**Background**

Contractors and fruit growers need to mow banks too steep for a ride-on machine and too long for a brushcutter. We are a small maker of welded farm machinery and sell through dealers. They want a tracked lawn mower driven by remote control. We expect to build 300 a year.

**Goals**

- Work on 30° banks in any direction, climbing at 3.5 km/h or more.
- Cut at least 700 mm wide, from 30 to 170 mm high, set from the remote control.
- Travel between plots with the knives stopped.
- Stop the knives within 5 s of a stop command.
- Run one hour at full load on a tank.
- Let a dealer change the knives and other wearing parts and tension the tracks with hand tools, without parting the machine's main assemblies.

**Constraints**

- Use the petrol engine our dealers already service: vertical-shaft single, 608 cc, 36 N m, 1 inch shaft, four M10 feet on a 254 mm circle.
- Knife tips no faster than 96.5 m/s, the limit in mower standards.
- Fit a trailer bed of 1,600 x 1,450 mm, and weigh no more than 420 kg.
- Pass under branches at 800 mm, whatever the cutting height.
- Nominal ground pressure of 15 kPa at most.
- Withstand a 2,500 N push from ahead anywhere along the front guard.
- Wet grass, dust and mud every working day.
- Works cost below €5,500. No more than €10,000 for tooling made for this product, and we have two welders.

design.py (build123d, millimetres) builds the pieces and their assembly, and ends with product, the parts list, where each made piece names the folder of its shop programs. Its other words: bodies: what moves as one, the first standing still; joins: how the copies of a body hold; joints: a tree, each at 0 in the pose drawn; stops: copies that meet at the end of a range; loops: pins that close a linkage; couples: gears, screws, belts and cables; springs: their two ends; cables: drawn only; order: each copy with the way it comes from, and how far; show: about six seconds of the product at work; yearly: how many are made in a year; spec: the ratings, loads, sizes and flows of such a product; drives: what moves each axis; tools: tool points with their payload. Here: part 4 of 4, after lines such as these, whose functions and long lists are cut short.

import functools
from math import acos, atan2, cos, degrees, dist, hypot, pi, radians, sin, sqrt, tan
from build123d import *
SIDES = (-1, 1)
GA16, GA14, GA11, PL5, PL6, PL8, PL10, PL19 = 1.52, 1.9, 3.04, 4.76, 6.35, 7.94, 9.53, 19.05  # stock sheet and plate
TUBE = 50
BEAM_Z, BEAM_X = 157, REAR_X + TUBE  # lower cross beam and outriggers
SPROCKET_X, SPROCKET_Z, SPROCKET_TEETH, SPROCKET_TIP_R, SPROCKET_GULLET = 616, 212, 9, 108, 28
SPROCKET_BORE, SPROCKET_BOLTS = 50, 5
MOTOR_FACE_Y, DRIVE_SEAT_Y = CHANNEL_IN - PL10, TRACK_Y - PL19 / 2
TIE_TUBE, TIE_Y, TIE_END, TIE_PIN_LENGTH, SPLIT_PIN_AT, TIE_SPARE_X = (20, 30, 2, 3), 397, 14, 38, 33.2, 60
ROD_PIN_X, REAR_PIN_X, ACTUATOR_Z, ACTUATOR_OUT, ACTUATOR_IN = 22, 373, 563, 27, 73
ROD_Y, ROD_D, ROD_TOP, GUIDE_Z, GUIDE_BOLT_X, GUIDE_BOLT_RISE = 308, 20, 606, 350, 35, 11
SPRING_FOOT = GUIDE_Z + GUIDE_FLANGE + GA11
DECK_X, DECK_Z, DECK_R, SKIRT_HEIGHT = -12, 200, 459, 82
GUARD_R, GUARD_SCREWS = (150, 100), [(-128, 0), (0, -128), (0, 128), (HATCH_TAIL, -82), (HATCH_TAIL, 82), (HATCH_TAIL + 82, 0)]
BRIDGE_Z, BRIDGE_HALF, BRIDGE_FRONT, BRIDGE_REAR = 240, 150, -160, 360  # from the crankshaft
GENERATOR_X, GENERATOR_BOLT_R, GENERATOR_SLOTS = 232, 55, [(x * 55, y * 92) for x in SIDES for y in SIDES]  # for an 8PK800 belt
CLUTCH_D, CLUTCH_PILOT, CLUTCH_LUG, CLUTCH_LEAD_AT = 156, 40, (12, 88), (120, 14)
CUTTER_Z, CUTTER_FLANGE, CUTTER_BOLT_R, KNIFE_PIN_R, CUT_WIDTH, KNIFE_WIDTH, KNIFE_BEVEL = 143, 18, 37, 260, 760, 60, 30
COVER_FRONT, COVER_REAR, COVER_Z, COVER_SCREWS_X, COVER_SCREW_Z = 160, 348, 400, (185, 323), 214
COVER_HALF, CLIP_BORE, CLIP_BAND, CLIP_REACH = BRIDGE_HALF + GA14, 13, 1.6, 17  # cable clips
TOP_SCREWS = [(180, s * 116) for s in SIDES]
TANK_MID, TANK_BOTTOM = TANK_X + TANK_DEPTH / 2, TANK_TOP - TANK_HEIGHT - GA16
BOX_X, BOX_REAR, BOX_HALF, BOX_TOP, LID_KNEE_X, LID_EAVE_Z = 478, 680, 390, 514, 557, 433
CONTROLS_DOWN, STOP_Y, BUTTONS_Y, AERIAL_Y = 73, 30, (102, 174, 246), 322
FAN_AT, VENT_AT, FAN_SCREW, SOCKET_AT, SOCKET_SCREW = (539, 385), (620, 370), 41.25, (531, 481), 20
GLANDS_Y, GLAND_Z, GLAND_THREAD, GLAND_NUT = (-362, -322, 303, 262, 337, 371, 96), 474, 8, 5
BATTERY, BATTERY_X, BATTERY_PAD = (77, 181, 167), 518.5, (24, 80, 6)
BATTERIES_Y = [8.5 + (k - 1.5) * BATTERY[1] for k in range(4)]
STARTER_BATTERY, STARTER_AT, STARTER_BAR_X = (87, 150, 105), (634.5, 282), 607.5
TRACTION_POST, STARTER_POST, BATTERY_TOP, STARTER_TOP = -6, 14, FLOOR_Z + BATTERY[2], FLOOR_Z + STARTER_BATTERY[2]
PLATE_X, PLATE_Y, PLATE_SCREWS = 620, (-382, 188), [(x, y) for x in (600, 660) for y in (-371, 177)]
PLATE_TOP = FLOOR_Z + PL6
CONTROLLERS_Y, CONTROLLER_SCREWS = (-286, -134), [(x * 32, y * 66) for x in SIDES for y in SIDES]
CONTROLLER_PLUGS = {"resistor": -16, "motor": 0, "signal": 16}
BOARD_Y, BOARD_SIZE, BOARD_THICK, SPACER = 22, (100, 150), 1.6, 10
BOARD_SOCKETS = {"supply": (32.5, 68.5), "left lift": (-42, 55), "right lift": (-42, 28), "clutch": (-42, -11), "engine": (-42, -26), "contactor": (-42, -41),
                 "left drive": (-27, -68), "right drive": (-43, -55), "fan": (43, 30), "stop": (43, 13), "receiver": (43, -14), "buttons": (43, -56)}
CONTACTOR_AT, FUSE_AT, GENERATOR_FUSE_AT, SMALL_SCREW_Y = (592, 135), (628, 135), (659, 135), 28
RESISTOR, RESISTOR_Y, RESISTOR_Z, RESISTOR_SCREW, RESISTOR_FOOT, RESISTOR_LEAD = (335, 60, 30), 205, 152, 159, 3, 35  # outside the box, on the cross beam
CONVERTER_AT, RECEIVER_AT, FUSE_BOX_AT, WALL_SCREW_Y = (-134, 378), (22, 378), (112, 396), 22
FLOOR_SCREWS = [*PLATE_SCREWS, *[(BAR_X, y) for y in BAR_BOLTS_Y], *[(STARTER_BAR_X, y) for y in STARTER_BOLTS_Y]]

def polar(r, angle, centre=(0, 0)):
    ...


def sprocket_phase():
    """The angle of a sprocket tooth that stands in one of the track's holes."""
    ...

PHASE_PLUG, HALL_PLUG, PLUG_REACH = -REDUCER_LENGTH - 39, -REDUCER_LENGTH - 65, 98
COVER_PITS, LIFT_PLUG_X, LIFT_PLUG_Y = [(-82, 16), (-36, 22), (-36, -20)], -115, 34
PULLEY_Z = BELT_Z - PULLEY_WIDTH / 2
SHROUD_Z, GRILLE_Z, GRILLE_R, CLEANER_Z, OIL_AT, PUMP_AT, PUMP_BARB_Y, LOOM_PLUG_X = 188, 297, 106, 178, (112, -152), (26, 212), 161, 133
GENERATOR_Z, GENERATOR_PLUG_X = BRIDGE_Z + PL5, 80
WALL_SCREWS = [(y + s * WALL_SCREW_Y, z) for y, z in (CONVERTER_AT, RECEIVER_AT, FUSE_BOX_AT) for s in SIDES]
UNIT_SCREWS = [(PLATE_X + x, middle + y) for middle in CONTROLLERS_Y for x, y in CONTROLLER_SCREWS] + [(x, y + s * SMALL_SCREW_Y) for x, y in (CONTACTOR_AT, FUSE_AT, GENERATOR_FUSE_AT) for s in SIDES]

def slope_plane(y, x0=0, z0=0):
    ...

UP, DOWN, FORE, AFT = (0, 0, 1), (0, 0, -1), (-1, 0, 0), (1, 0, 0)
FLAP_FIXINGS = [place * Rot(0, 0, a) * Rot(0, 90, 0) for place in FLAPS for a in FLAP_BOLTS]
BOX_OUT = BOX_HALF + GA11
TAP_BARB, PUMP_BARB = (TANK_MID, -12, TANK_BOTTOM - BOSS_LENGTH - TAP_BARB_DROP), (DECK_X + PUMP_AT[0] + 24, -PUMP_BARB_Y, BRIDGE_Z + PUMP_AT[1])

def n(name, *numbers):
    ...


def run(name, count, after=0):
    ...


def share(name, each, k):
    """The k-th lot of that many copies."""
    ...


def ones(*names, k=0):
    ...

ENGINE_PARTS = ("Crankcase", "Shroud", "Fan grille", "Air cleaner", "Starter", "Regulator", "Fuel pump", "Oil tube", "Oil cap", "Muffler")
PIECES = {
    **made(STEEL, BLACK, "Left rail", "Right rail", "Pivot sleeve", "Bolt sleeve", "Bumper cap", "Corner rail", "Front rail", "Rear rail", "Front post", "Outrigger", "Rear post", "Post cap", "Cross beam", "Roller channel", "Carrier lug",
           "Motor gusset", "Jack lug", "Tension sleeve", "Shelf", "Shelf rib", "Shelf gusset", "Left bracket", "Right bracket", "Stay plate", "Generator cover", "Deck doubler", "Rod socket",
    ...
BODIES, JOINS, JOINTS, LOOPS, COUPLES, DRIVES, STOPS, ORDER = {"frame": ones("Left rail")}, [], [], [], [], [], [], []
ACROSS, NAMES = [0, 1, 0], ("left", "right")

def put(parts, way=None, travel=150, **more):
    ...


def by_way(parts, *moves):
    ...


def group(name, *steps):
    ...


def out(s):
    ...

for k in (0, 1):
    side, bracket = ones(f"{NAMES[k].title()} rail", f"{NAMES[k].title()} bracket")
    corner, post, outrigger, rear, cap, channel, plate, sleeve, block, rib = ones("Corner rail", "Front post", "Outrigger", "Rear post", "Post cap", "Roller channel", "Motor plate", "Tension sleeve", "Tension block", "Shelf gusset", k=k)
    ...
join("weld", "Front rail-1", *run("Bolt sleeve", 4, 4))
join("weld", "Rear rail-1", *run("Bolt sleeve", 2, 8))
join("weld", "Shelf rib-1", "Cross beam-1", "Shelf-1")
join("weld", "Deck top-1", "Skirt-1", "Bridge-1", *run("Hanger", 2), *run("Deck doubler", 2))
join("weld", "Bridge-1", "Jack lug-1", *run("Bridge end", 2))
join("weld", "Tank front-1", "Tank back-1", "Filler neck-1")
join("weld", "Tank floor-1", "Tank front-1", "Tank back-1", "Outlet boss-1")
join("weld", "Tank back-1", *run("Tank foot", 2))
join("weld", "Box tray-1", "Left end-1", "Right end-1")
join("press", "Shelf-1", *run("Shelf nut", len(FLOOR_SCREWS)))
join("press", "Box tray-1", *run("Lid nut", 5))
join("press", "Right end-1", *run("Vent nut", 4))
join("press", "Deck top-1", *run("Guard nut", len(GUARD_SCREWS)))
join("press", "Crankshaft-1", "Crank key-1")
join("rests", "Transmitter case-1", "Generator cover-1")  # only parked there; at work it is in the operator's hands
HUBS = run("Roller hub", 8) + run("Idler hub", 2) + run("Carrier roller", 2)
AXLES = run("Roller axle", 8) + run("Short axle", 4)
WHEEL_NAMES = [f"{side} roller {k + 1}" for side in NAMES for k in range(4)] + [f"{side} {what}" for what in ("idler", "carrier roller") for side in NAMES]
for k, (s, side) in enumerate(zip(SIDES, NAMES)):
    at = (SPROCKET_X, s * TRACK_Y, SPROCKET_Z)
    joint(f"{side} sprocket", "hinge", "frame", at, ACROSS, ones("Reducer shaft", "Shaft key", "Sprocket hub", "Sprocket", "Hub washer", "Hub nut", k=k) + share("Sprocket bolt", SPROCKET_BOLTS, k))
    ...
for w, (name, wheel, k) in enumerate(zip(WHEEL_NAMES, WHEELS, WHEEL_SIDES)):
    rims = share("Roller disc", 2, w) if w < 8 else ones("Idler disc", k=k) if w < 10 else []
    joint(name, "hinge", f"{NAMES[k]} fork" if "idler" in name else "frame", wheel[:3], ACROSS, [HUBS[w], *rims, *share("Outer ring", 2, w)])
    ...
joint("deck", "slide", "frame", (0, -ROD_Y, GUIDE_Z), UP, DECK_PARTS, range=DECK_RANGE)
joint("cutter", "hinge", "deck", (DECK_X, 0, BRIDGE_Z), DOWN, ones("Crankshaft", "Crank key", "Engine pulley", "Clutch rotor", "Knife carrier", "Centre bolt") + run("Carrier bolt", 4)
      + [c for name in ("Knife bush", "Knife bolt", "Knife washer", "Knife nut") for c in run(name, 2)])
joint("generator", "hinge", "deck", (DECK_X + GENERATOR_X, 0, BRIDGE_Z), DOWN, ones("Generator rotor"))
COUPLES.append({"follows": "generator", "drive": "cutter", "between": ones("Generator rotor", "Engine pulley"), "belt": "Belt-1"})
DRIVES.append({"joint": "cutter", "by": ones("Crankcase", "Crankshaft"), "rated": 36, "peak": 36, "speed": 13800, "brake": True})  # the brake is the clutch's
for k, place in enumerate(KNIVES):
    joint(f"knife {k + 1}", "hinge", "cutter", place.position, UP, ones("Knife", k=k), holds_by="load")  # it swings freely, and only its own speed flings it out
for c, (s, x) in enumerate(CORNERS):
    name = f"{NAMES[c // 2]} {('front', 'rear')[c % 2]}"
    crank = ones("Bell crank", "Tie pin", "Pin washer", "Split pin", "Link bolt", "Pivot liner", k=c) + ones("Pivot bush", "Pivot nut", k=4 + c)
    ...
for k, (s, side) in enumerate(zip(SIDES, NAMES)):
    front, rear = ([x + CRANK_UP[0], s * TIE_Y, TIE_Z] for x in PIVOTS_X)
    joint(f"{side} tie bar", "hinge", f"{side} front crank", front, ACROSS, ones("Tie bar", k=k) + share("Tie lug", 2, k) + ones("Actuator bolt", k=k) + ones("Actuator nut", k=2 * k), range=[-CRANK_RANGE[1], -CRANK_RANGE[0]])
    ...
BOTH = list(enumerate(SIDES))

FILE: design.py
ORDER += [put(ones("Front rail")), put(run("Corner rail", 2), UP), put(ones("Left rail", "Right rail"), UP), put(run("Rear post", 2), AFT), put(ones("Rear rail"), UP), put(run("Post cap", 2), UP),
          *[put(share("Pivot sleeve", 2, k) + share("Bolt sleeve", 2, k), out(s), 60) for k, s in BOTH], put(run("Bolt sleeve", 4, 4), FORE, 60), put(run("Bolt sleeve", 2, 8), UP, 60),
          put(ones("Cross beam"), AFT), put(run("Front post", 2), DOWN), put(run("Outrigger", 2), DOWN), put(run("Motor plate", 2), AFT, 400), put(run("Motor gusset", 2), DOWN), put(run("Roller channel", 2), DOWN, 250),
          put(run("Tension sleeve", 2), UP, 300), put(run("Tension block", 2), UP, 300), put(run("Carrier lug", 4), UP, 300), put(ones("Shelf"), UP, 250), put(ones("Shelf rib") + run("Shelf gusset", 2), AFT, 300),
          put(ones("Left bracket", "Right bracket"), UP), put(run("Shelf nut", len(FLOOR_SCREWS)), DOWN, 30), put(run("Brake resistor", 2), DOWN), put(run("Resistor screw", 4), AFT, 250)]
for w, name in enumerate(WHEEL_NAMES):
    steps = [put([HUBS[w]])]
    for e, s in BOTH:
        steps += [put(ones("Roller disc", k=2 * w + e), out(s), 30)] if w < 8 else [put(ones("Idler disc", k=w - 8), out(s), 50)] if w < 10 and s < 0 else []
    steps += [put([AXLES[w]], out(-1), 130)]
    for e, s in BOTH:
        steps += [put(ones("Inner ring", "Outer ring", k=2 * w + e), out(s), 30), put(ones("Collar", k=2 * w + e), out(s), 10)]
    ORDER.append(group(name, *steps))


def with_washer(what, k, way, travel=30):
    """A bolt that comes with its washer on it."""
    name = f"{what.lower()} bolt {k + 1}"
    return [group(name, put(ones(f"{what} bolt", k=k)), put(ones(f"{what} washer", k=k), [-c for c in way], 30)), put([f"@{name}"], way, travel)]


def axle_bolts(w):
    return [step for e, s in BOTH for step in with_washer("Axle", 2 * w + e, out(s))]


for k, (s, side) in enumerate(zip(SIDES, NAMES)):
    ORDER += [group(f"{side} fork", put(ones("Fork slide", k=k)), put(ones("Slide cap", k=k), AFT), put(ones("Fork web", k=k), FORE), put(share("Fork cheek", 2, k), UP), put([f"@{side} idler"], FORE),
                    *[put(ones("Idler washer", k=2 * k + e), out(way), 30) for e, way in BOTH], *axle_bolts(8 + k)),
              put([f"@{side} fork"], FORE, 350),
              group(f"{side} tensioner", put(ones("Tension screw", k=k)), put(ones("Tension nut", k=k), FORE, 80)), by_way([f"@{side} tensioner"], (60, 0, 0), (0, s * 150, 0)),
              by_way(ones("Reducer case", "Reducer shaft", "Motor case", "Motor rotor", k=k), (0, -s * 120, 0), (250, 0, 0)),
              *[step for b in range(4) for step in with_washer("Reducer", 4 * k + b, out(s), 150)], put(ones("Shaft key", k=k), (*polar(1, sprocket_phase())[:1], 0, polar(1, sprocket_phase())[1])),
              *[put(parts, out(s)) for parts in (ones("Sprocket hub", k=k), ones("Sprocket", k=k), share("Sprocket bolt", SPROCKET_BOLTS, k), ones("Hub washer", k=k), ones("Hub nut", k=k))]]
for w in (*range(8), 10, 11):
    ORDER += [put([f"@{WHEEL_NAMES[w]}"], DOWN) if w < 8 else put([f"@{WHEEL_NAMES[w]}"], UP, 250), *axle_bolts(w)]
ORDER += [put(ones("Track", k=k), in_place="wound") for k, _ in BOTH]  # an endless loop, levered over the sprocket with the idler drawn back
deck_steps = [put(ones("Deck top")), put(run("Guard nut", len(GUARD_SCREWS)), UP, 30), put(ones("Skirt"), DOWN), put(run("Deck doubler", 2), DOWN), put(run("Hanger", 2), UP), put(ones("Bridge"), UP),
              put(n("Bridge end", 1), FORE, 400), put(n("Bridge end", 2), AFT, 400), put(ones("Jack lug"), UP), put(ones("Grommet"), AFT, 30)]
for k, way in enumerate((AFT, FORE)):
    deck_steps += [put(ones("Flap", k=k), way), put(ones("Flap strip", k=k), way)]
for k, place in enumerate(FLAP_FIXINGS):
    way = Plane(place).z_dir
    deck_steps += [put(ones("Flap screw", k=k), way, 30), put(ones("Flap nut", k=k), -way, 30)]
deck_steps += [put(["@left foot"], UP), put(["@right foot"], UP), put(run("Foot bolt", 4), UP), put(run("Foot nut", 4), DOWN), put(run("Guide rod", 2), UP), put(run("Rod bolt", 2), DOWN),
               put(ones(*ENGINE_PARTS, "Crankshaft"), UP, 500), put(run("Engine bolt", 4), DOWN), by_way(ones("Crank key"), (20, 0, 0), (0, 0, -150)), put(ones("Engine pulley"), DOWN),
               put(["@generator"], UP, 400), put(ones("Belt"), in_place="wound"),  # an endless loop, laid on both pulleys through the hatch with the generator slid forward
               *[step for b in range(4) for step in with_washer("Slot", b, UP, 400)], put(ones("Jack screw"), AFT),
               put(ones("Clutch field", "Clutch rotor"), DOWN), put(ones("Centre bolt"), DOWN), put(ones("Belt guard"), DOWN), put(run("Guard bolt", len(GUARD_SCREWS)), DOWN),
               group("cover", put(ones("Generator cover")), put(run("Clip screw", 2), UP, 30), put(run("Cable clip", 2, 2), DOWN, 30), put(run("Clip nut", 2), DOWN, 30)), put(["@cover"], UP, 450),
               put(run("Cable clip", 2), out(1), 30), *[put(share("Cover screw", 2, k), out(s), 30) for k, s in BOTH]]
ORDER += [group(f"{side} foot", put(ones("Rod foot", k=k)), put(ones("Rod socket", k=k), DOWN)) for k, side in enumerate(NAMES)]
ORDER += [group("generator", put(ones("Generator case", "Generator rotor")), put(ones("Generator plate"), DOWN), put(run("Generator bolt", 4), DOWN)), group("deck", *deck_steps), put(["@deck"], DOWN, 650)]  # a hoist lowers the frame over the deck
for k, (s, side) in enumerate(zip(SIDES, NAMES)):
    pair, inward = [2 * k, 2 * k + 1], out(-s)
    both = lambda name, after=0: [f"{name}-{after + c + 1}" for c in pair]
    ORDER += [group(f"{side} guide", put(ones("Guide bracket", k=k)), put(ones("Guide bush", k=k), UP), put(ones("Linear bearing", k=k), UP), put(ones("Bush cover", k=k), UP),
                    put(share("Bush screw", 4, k), UP, 60)), put([f"@{side} guide"], UP, 350),
              put(both("Guide bolt"), out(s), 260), put(both("Guide nut"), inward, 30), put(ones("Spring", k=k), UP, 250), put(ones("Spring seat", k=k), UP), put(ones("Rod nut", k=k), UP)]
    for c in pair:
        ORDER += [group(f"link {c + 1}", put(ones("Link", k=c)), put(ones("Pivot liner", k=4 + c), out(s), 20), put(ones("Pivot liner", k=8 + c), inward, 20), put(ones("Pivot bush", k=4 + c), inward, 20)),
                  group(f"crank {c + 1}", put(ones("Bell crank", k=c)), put(ones("Tie pin", k=c), out(s), 50), put(ones("Pivot liner", k=c), inward, 20), put(ones("Pivot bush", k=c), out(s), 20),
                        put(ones("Link bolt", k=c), out(s), 45), put([f"@link {c + 1}"], inward, 45), put(ones("Pivot nut", k=4 + c), inward, 30)),
                  put([f"@crank {c + 1}"], out(s), 45), put(ones("Pivot bolt", k=c), out(s), 260), put(ones("Pivot washer", k=c), inward, 30), put(ones("Pivot nut", k=c), inward, 30),
                  put(ones("Pivot bush", k=8 + c), out(s), 30), put(ones("Link bolt", k=4 + c), out(s), 45), put(ones("Pivot nut", k=8 + c), inward, 30)]
    ORDER += [group(f"{side} tie bar", put(ones("Tie bar", k=k)), put(share("Tie lug", 2, k), UP)), by_way([f"@{side} tie bar"], (0, -s * 35, 0), (0, 0, 200)),
              put(both("Pin washer"), inward, 30), put(both("Split pin"), in_place="opened"),
              put(ones("Actuator housing", "Actuator tube", "Actuator clevis", "Actuator rod", k=k), UP), put(ones("Actuator bolt", "Clevis bolt", k=k), out(s), 60), put(both("Actuator nut"), inward, 30)]
SLOPE = slope_plane(0).z_dir
ORDER += [group("box", put(ones("Box tray")), put(ones("Left end"), out(-1)), put(ones("Right end"), out(1)), put(run("Lid ledge", 2), UP), put(run("Vent nut", 4), out(-1), 30), put(run("Lid nut", 2), AFT, 30), put(run("Lid nut", 3, 2), FORE, 30),
                put(run("Gland", len(GLANDS_Y)), FORE), by_way(run("Gland nut", len(GLANDS_Y)), (20, 0, 0), (0, -4.5, 0), (0, 0, 150)), put(ones("Fan"), out(1), 30),
                *[step for k, s in BOTH for step in (put(ones("Fan filter", k=k), out(s)), put(run(("Fan screw", "Vent screw")[k], 4), out(s)))], put(ones("Charge socket"), out(-1)), put(run("Socket screw", 2), out(-1))),
          put(["@box"], UP, 350),
          group("equipment", put(ones("Equipment plate")), put(run("Motor controller", 2) + ones("Contactor", "Fuse", "Generator fuse"), UP), put(run("Unit screw", len(UNIT_SCREWS)), UP),
                put(run("Board spacer", 6), UP), put(ones("Control board"), UP), put(run("Board screw", 6), UP)),
          by_way(["@equipment"], (0, 0, 10), (0, 22, 0), (0, 0, 350)), put(run("Plate screw", 4), UP, 350), put(ones("Converter", "Receiver", "Fuse box"), FORE, 30), put(run("Wall screw", len(WALL_SCREWS)), AFT),
          group("starter battery", put(ones("Starter battery")), *[put(ones("Battery pad", k=2 + k), out(s), 20) for k, s in BOTH]),
          by_way(["@starter battery"], (-3, 0, 0), (0, 0, 350)), put(ones("Starter bar"), UP, 250), put(run("Starter bolt", 2), UP, 400),
          *[group(f"{NAMES[k]} battery", put(ones("Traction battery", k=3 * k)), put(ones("Battery pad", k=k), out(s), 20)) for k, s in BOTH],
          *[by_way([name], (0, (1 - k) * BATTERY[1], 0), (0, 0, 350)) for name, k in (("@left battery", 0), ("@right battery", 3), ("Traction battery-3", 2))],
          put(n("Traction battery", 2), UP, 350),  # all four go in and out here, where no gland is
          by_way(ones("Battery bar"), (30, 0, 0), (0, -6, 0), (0, 0, 200)), put(run("Battery stud", 2), UP, 400), put(n("Battery nut", 1), UP), by_way(n("Battery nut", 2), (0, 0, 15), (0, -8, 0), (0, 0, 150)),
          put(run("Lid seal", 2), UP), group("lid", put(ones("Lid")), put(ones("Stop button", "Aerial") + run("Push button", 3), SLOPE), put(run("Panel nut", 5), -SLOPE, 60)), put(["@lid"], UP, 250),
          put(run("Lid screw", 2), FORE, 30), put(run("Lid screw", 3, 2), AFT),
          group("tank", put(ones("Tank floor")), put(ones("Outlet boss"), DOWN), put(ones("Tank back"), AFT), put(run("Tank foot", 2), AFT), put(ones("Tank front"), UP, 280), put(ones("Filler neck"), UP), put(ones("Fuel cap"), UP), put(ones("Fuel tap"), DOWN)),
          put(["@tank"], UP, 350), put(run("Tank bolt", 2), UP, 300), put(run("Tank nut", 2), DOWN, 30), put(n("Hose clip", 1), out(-1), 20), put(n("Hose clip", 2), AFT, 20),
          group("bumper", put(ones("Bumper bar")), put(n("Bumper elbow", 1, 3), UP), put(n("Bumper elbow", 2, 4), UP), put(run("Bumper end", 2), UP), put(run("Bumper cap", 2), UP), put(run("Bumper stay", 2), UP), put(run("Stay plate", 2), UP)),
          put(["@bumper"], UP), by_way(run("Bumper bolt", 4), (-75, 0, 0), (0, 0, 250)), put(run("Bumper washer", 4), AFT, 30), put(run("Bumper nut", 4), AFT, 30),
          group("cutter", put(ones("Knife carrier")), put(run("Knife", 2), DOWN), put(run("Knife bush", 2), DOWN), put(run("Knife bolt", 2), DOWN), put(run("Knife washer", 2), UP), put(run("Knife nut", 2), UP)),
          put(["@cutter"], DOWN, 250), put(run("Carrier bolt", 4), DOWN, 250), put(ones("Transmitter case", "Transmitter desk"), UP, 300)]


def cable(d, finish, *points):
    """Points lie on the frame, unless they begin with a body's name."""
    bodies, spots = [p[0] if len(p) > 3 else "frame" for p in points], [Vector(p[-3:]) for p in points]
    legs = [(b - a).normalized() for a, b in zip(spots, spots[1:])]
    ways = [min((u, v), key=lambda w: sum(abs(c) for c in w)) if min(sum(abs(c) for c in w) for w in (u, v)) < 1.001 else (u + v).normalized() for u, v in zip(legs[:1] + legs, legs + legs[-1:])]
    return {"d": d, "finish": finish, "through": [[body, list(spot), list(way)] for body, spot, way in zip(bodies, spots, ways)]}


def gland(k):
    return (BOX_X + 20, GLANDS_Y[k], GLAND_Z), (BOX_X - 24, GLANDS_Y[k], GLAND_Z)


def above(point, *rises):
    return [(point[0], point[1], point[2] + rise) for rise in rises]


def plug(name):
    """Up from one of the board's sockets."""
    x, y = BOARD_SOCKETS[name]
    return above((PLATE_X + x, BOARD_Y + y, PLATE_TOP + SPACER + BOARD_THICK), 0, 30)


def post(k, s):
    return BATTERY_X + TRACTION_POST, BATTERIES_Y[k] + s * (BATTERY[1] / 2 - 18), BATTERY_TOP + 5


def starter_post(s):
    return STARTER_AT[0] + STARTER_POST, STARTER_AT[1] + s * (STARTER_BATTERY[1] / 2 - 18), STARTER_TOP + 5


def terminal(k, number):
    return PLATE_X - 32, CONTROLLERS_Y[k] + 22 * number, PLATE_TOP + 55


def pole(at, s, height):
    return at[0], at[1] + s * 11, PLATE_TOP + height + 10


def behind(y, *depths):
    """Up to a fitting in the lid."""
    return [tuple(slope_plane(y).offset(-depth).origin) for depth in depths]


def socket(k, name):
    """Up from one of a controller's plugs."""
    return above((PLATE_X + CONTROLLER_PLUGS[name], CONTROLLERS_Y[k] + 64, PLATE_TOP + 40), 0, 22)


def motor_run(s, y, end_y):
    """Down in front of the rear rail at y, and back under the shelf."""
    return (398, s * y, 400), (400, s * (y - 4), 300), (432, s * (2 * y + end_y - 12) / 3, 236), (488, s * end_y, SPROCKET_Z)


def to_motor(s, y, plug_z):
    end_y = MOTOR_FACE_Y + plug_z
    return *motor_run(s, y, end_y), (SPROCKET_X - PLUG_REACH, s * end_y, SPROCKET_Z)


def to_resistor(s):
    end_y = RESISTOR_Y + RESISTOR_LEAD
    return *motor_run(s, 318, end_y + 10), *above((BEAM_X + (TUBE + RESISTOR[2]) / 2, s * end_y, RESISTOR_Z + RESISTOR[1] / 2), 10, 0)


def lid_loop(k):
    """The k-th of the service loops, which let the lid be laid beside the box."""
    z = 396 + 4 * k
    return (636, -40, z), (636, -200, z), (624, -216, z), (612, -200, z), (612, -40, z)


def beside(angle, *points):
    """The same way for one cable of a bundle."""
    dy, dz = polar(3.5, angle)
    return [(*p[:-2], p[-2] + dy, p[-1] + dz) for p in points]


def clipped(k, way):
    """Through one of the clips on the generator cover."""
    return [("deck", DECK_X + COVER_SCREWS_X[k] + way * s * 10, COVER_HALF + CLIP_BAND + CLIP_BORE / 2, COVER_SCREW_Z + CLIP_REACH) for s in SIDES]


def wall_post(at, depth, y, z):
    return BOX_REAR - GA14 - depth, at[0] + y, at[1] + z


ORANGE, RED, DARK, GREY = "#f0703c rubber", "red rubber", "black rubber", "grey rubber"
GENERATOR_LOOP = [(540, 364, 478), *gland(5), (424, 366, 478), (390, 352, 480), (345, 338, 440), (338, 332, 340), ("deck", 305, 305, 238), ("deck", 262, 235, 224), ("deck", 266, 174, 230), *clipped(1, 1)]
GENERATOR_END = [("deck", 346, 158, 240), ("deck", 354, 100, 254), ("deck", 338, 82, 280), ("deck", 340, 42, 290)]  # over the bridge, clear of the tank at the top of the lift
GENERATOR_PLUG = [("deck", DECK_X + GENERATOR_X + GENERATOR_PLUG_X + x, 0, GENERATOR_Z + 60) for x in (14, 0)]
CLUTCH_LEAD = [("deck", DECK_X + x, CLUTCH_LEAD_AT[0], DECK_Z + CLUTCH_LEAD_AT[1]) for x in (BRIDGE_REAR + 4, BRIDGE_REAR - 20, 110)]
ENGINE_LOOP = [(385, 322, 486), (324, 322, 440), (305, 322, 340), ("deck", 262, 318, 238), ("deck", 222, 250, 222), ("deck", 216, 178, 230), *clipped(0, -1), ("deck", 136, 156, 256), ("deck", 136, 146, 320)]
UNDER_COVER = [("deck", DECK_X + x - CLIP_REACH, -y + way * 8, COVER_Z - GA14 - CLIP_BAND - CLIP_BORE / 2) for x, y in TOP_SCREWS for way in (1, -1)]
FEED = pole(FUSE_AT, -1, 22)


def in_clips(x):
    return [(body, at + x, y, z) for body, at, y, z in UNDER_COVER]


# Rails:
#   48 V, 20 Ah: four batteries in series, 16 mm2, and the 125 A fuse. Behind the fuse, 10 mm2 each: through its own 70 A fuse, the generator, which floats the batteries at 54.6 V;
#     through the contactor, both controllers; through 10 A fuses, the charging socket and the converter.
#     The power button's second pole enables the converter and feeds the controllers' key inputs, which pre-charge them before the board closes the contactor.
#   12 V, 15 A: starter battery and 20 A fuse; behind the fuse the converter's output, and the power button to the board. The board has a 15 A fuse for lift and clutch and a 7.5 A fuse for the rest.
#     The starter (120 A for seconds) hangs on the battery, 10 mm2, with an earth cable to its seat.
#   5 V, 0.2 A: the board's regulator, for processor, receiver and the actuators' potentiometers.
# Loads:
#   Travel motors, 35 A and 70 A at their peak: one controller each; the orange cable holds three phases of 6 mm2, a thin one the Hall lines and the brake's pair.
#   Brake resistors, 14 A each: above 56 V the controllers' choppers could put 1.6 kW into them, so the controllers slow every descent until neither takes more than 500 W.
#     Two thin wires in each lead come from the resistor's thermal switch; if it opens, its controller tells the board, which has both controllers close their motors' brakes.
#   Actuators, 4 A each: one MOSFET each on the board, with a reversing relay that switches no current, by five-core cables. The board reads both positions and currents, keeps the two within 0.5 mm, and stops both if one stalls.
#   Clutch, 3.3 A, starter solenoid, 3 A, and ignition earth: the board's relays, by the clutch's lead and the engine loom. Contactor coil, 0.5 A, and fan, 0.25 A: the board, by two-core leads.
#   Receiver: the board, by three wires. The transmitter has its own battery and no lead.
#   Stop button: breaks the supply of all relay coils, so the contactor opens, the travel brakes close, lift and clutch lose their power, the cutter is braked and the ignition is earthed.
CABLES = [
    *[cable(7, RED, post(k, 1), (post(k, 1)[0], BATTERIES_Y[k] + BATTERY[1] / 2, BATTERY_TOP + 11), post(k + 1, -1)) for k in range(3)],
    cable(7, RED, *above(post(3, 1), 0, 8), (525, 322, 494), (540, 220, 494), (585, 172, 420), (620, 152, 380), *above(pole(FUSE_AT, 1, 22), 22, 0)),
    cable(7, RED, *above(FEED, 0, 30), (614, 132, 391), *above(pole(CONTACTOR_AT, 1, 58), 6, 0)),
    cable(6, RED, *above(FEED, 0, 6), (643.5, FEED[1], FEED[2] + 22), *above(pole(GENERATOR_FUSE_AT, -1, 22), 6, 0)),
    *[cable(6, RED, *above(pole(CONTACTOR_AT, -1, 58), 0, 8), (585, 98, 395 + 8 * k), (578, CONTROLLERS_Y[k] + 80, 395 + 8 * k), *above(terminal(k, 2), 20, 0)) for k in (0, 1)],
    *[cable(6, DARK, *above(post(0, -1), 0, 8), (540, -300, 490), (580, CONTROLLERS_Y[k] - 10 * k, 450), *above(terminal(k, 1), 40, 0)) for k in (0, 1)],
    cable(12, ORANGE, *above(terminal(0, -1), 0, 60), (572, -334, 460), (536, -359, 475), *gland(0), (412, -352, 455), *to_motor(-1, 340, PHASE_PLUG)),
    cable(12, ORANGE, *above(terminal(1, -1), 0, 30), (574, -100, 420), (574, 120, 420), (574, 230, 445), (545, 294, 474), *gland(2), (430, 311, 471), (409, 326, 453), (399, 336, 425), *to_motor(1, 340, PHASE_PLUG)),
    cable(5, DARK, *socket(0, "motor"), (596, -250, 420), (556, -308, 468), *beside(150, *gland(1), (425, -322, 468)), (403, -326, 438), *to_motor(-1, 328, HALL_PLUG)),
    cable(5, DARK, *socket(1, "motor"), (596, -30, 400), (582, 30, 406), (583, 138, 448), (560, 245, 468), *beside(30, *gland(3)), (437, 274, 468), (432, 296, 455), (419, 312, 446), (402, 323, 428), *to_motor(1, 328, HALL_PLUG)),
    cable(5, DARK, *socket(0, "resistor"), (588, -244, 415), (552, -300, 464), *beside(270, *gland(1), (427, -320, 466)), (403, -317, 436), *to_resistor(-1)),
    cable(5, DARK, *socket(1, "resistor"), (588, -30, 396), (578, 30, 402), (578, 138, 452), (554, 242, 466), *beside(270, *gland(3)), (437, 268, 462), (431, 289, 449), (419, 304, 444), (402, 314, 426), *to_resistor(1)),
    cable(6, RED, *above(pole(GENERATOR_FUSE_AT, 1, 22), 0, 12), (636, 172, 385), (582, 250, 420), (574, 330, 456), *beside(30, *GENERATOR_LOOP, *GENERATOR_END, *GENERATOR_PLUG)),
    cable(6, DARK, *above(terminal(1, 1), 0, 40), (572, -50, 434), (568, 120, 434), (566, 250, 428), (566, 326, 450), *beside(150, *GENERATOR_LOOP, *GENERATOR_END, *GENERATOR_PLUG)),
    cable(5, DARK, *plug("clutch"), (576, 50, 390), (572, 200, 402), (572, 325, 436), *beside(270, *GENERATOR_LOOP), ("deck", 358, 154, 222), ("deck", 368, 134, 216), *CLUTCH_LEAD,
          ("deck", 20, 114, 216), ("deck", DECK_X + 2, 94, 215), ("deck", DECK_X, CLUTCH_LUG[1] - 4, PULLEY_Z + 1)),
    cable(6, RED, *above(starter_post(-1), 0, 6), (632, 246, 428), (596, 298, 448), (555, 332, 474), *beside(150, *gland(4), *ENGINE_LOOP), ("deck", 141, 139, 374), *in_clips(-3.2),
          ("deck", 135, -146, 386), ("deck", 116, -180, 374), ("deck", 80, -186, 365), ("deck", DECK_X + 61, -169, 365)),
    cable(6, DARK, *above(starter_post(1), 0, 6), (630, 342, 430), (555, 340, 474), *beside(30, *gland(4), *ENGINE_LOOP), ("deck", 147, 142, 374), *in_clips(3.2),
          ("deck", 143, -144, 378), ("deck", 136, -146, 340), ("deck", 130, -136, 308), ("deck", DECK_X + 124, -128, 300)),
    cable(6, DARK, *plug("engine"), (584, 50, 420), (556, 92, 470), *gland(6), (430, 124, 482), (430, 220, 492), (432, 288, 500), (412, 316, 496), *beside(270, *ENGINE_LOOP),
          ("deck", 139, 110, 340), ("deck", 142, 34, 340), ("deck", DECK_X + LOOM_PLUG_X, 0, BRIDGE_Z + 100)),
    cable(6, DARK, *plug("left lift"), (580, -20, 412), (574, -240, 440), (550, -305, 476), *beside(30, *gland(1)), (400, -320, 484), (300, -325, 500), ("left actuator", 262, -330, 546),
          ("left actuator", REAR_PIN_X + LIFT_PLUG_X, LIFT_PLUG_Y - TIE_Y, ACTUATOR_Z)),
    cable(6, DARK, *plug("right lift"), (582, 150, 440), (560, 240, 478), *beside(150, *gland(3)), (434, 274, 484), (424, 302, 490), (390, 310, 502), (300, 312, 496), ("right actuator", 254, 322, 540),
          ("right actuator", REAR_PIN_X + LIFT_PLUG_X, TIE_Y - LIFT_PLUG_Y, ACTUATOR_Z)),
    cable(4, GREY, *plug("left drive"), (606, -80, 370), (626, -186, 376), *socket(0, "signal")[::-1]),
    cable(4, GREY, *plug("right drive"), (594, -48, 368), (622, -64, 372), *socket(1, "signal")[::-1]),
    cable(4, RED, *above(FEED, 0, 12), *above(wall_post(FUSE_BOX_AT, 14, -11, -18), -12, 0)),
    cable(4, RED, *above(starter_post(-1), 0, 4), (652, 206, 414), wall_post(FUSE_BOX_AT, 14, 52, 6), wall_post(FUSE_BOX_AT, 14, 38, 6)),
    cable(4, RED, wall_post(FUSE_BOX_AT, 26, 22, 6), (638, 112, 402), *lid_loop(1), (610, 210, 404), *behind(BUTTONS_Y[2], 48, 32)),
    cable(4, RED, *plug("supply"), (642, 50, 388), *lid_loop(0), (604, 210, 412), *behind(BUTTONS_Y[2], 50, 32)),
    cable(4, DARK, *above(starter_post(1), 0, 14), (636, 200, 412), (640, 110, 380), *plug("supply")[::-1]),
    cable(4, GREY, *plug("stop"), (644, 10, 404), *lid_loop(6), *behind(STOP_Y, 62, 44)),
    *[cable(3, GREY, *plug("buttons"), (646, -20, 384 + 4 * k), *lid_loop(4 + k), (608, y - 30, 412 + 4 * k), *behind(y, 48, 32)) for k, y in enumerate(BUTTONS_Y[:2])],
    cable(3, GREY, *plug("contactor"), (585, 100, 335), (CONTACTOR_AT[0], CONTACTOR_AT[1] - 21, 325)),
    cable(3, GREY, *plug("fan"), (625, -70, 372), (612, -330, 385), (585, -352, 400), (583, -BOX_HALF + 25, 400)),
    *[cable(2, colour, *plug("receiver"), (640, 5 + 4 * k, 365), wall_post(RECEIVER_AT, 18, 4 * k, 0)) for k, colour in enumerate((RED, GREY, DARK))],
    cable(3, DARK, wall_post(RECEIVER_AT, 18, 22, 8), (642, 28, 398), *lid_loop(3), (614, 200, 412), (606, 290, 432), *behind(AERIAL_Y, 36, 20)),
    *[cable(4, RED, wall_post(FUSE_BOX_AT, depth, -38, 8), (BOX_REAR - GA14 - depth, 0, 404), wall_post(CONVERTER_AT, depth, 70, z + 4), wall_post(CONVERTER_AT, depth, 50, z)) for depth, z in ((14, 14), (21, 4))],
    cable(4, DARK, wall_post(CONVERTER_AT, 15, -50, 0), (655, -215, 385), (606, -250, 385), *above(terminal(0, 1), 20, 0)),
    cable(4, DARK, wall_post(CONVERTER_AT, 24, 50, -10), (646, -45, 385), (640, 60, 420), (640, 200, 424), (648, 320, 418), *above(starter_post(1), 5, 0)),
    cable(3, GREY, wall_post(CONVERTER_AT, 30, 40, 8), (640, -86, 394), *lid_loop(2)[1:], (608, 210, 410), *behind(BUTTONS_Y[2], 46, 32)),
    *[cable(2, GREY, wall_post(CONVERTER_AT, 30, y, 0), (640, CONVERTER_AT[0] + 1.5 * y, 376), *socket(k, "signal")[::-1]) for k, y in enumerate((-40, 30))],
    cable(4, RED, (SOCKET_AT[0], 20 - BOX_OUT, SOCKET_AT[1] + 5), (SOCKET_AT[0] + 4, -345, 492), (574, -280, 478), (578, -60, 470), (584, 0, 462), (572, 50, 448), (590, 70, 410), wall_post(FUSE_BOX_AT, 26, -22, 6)),
    cable(4, DARK, (SOCKET_AT[0] + 7, 20 - BOX_OUT, SOCKET_AT[1] - 4), (542, -345, 478), (580, -282, 464), *above(terminal(0, 1), 40, 0)),
    cable(4, DARK, ("deck", 50, 139, 465), ("deck", 116, 152, 478), ("deck", 150, 72, 490), ("deck", 159, -45, 490), ("deck", 156, -135, 470), ("deck", 152, -200, 446), ("deck", 122, -230, 408),
          ("deck", 60, -242, 390), ("deck", -80, -225, 386), ("deck", DECK_X - 150, -185, 390)),  # the engine's own throttle cable

    cable(9, "black rubber NBR", TAP_BARB, (TANK_MID, -70, TAP_BARB[2]), (376, -160, 296), (332, -222, 303), (265, -240, 307), ("deck", 175, -238, 325), ("deck", 130, -204, 400), ("deck", 96, -171, 446),
          ("deck", 58, *PUMP_BARB[1:]), ("deck", *PUMP_BARB)),  # fuel hose
]

product = {
    "name": "Tracked remote-controlled slope mower",
    "yearly": 300,
    "pieces": PIECES,
    "bodies": BODIES,
    "joins": JOINS,
    "joints": JOINTS,
    "stops": STOPS,
    "loops": LOOPS,
    "couples": COUPLES,
    "drives": DRIVES,
    "tools": [{"on": "Knife carrier-1", "at": [DECK_X, 0, CUTTER_Z - PL10], "payload_kg": 0}],
    "springs": [{"copy": f"Spring-{k + 1}", "from": ["frame", [0, s * ROD_Y, SPRING_FOOT]], "to": ["deck", [0, s * ROD_Y, ROD_TOP]]} for k, s in BOTH],
    "cables": CABLES,
    "order": ORDER,
    "show": [{"move": {"left lift": 26, "cutter": 720}, "seconds": 1.5},
             {"move": {"left sprocket": -360, "right sprocket": -360, "cutter": 2160}, "seconds": 1.5, "steady": True},
             {"move": {"left lift": -70, "cutter": 3600}, "seconds": 1.5},
             {"move": {"left sprocket": -720, "right sprocket": 0, "cutter": 5040}, "seconds": 1.5, "steady": True}],
    "spec": {"size": [1395, 1308, 630], "grams": 337000, "volts": 48, "watts": 3000,  # the mass is an estimate
             "loads": [{"joint": "left sprocket", "newton_metres": 250}, {"on": "Bumper bar-1", "newtons": 2500, "way": AFT}],
             "work": [{"drive": "left lift", "by": "motor", "out": "deck", "travel": 175, "newtons": 480, "rated": 3000}]},  # each actuator lifts half the deck
}
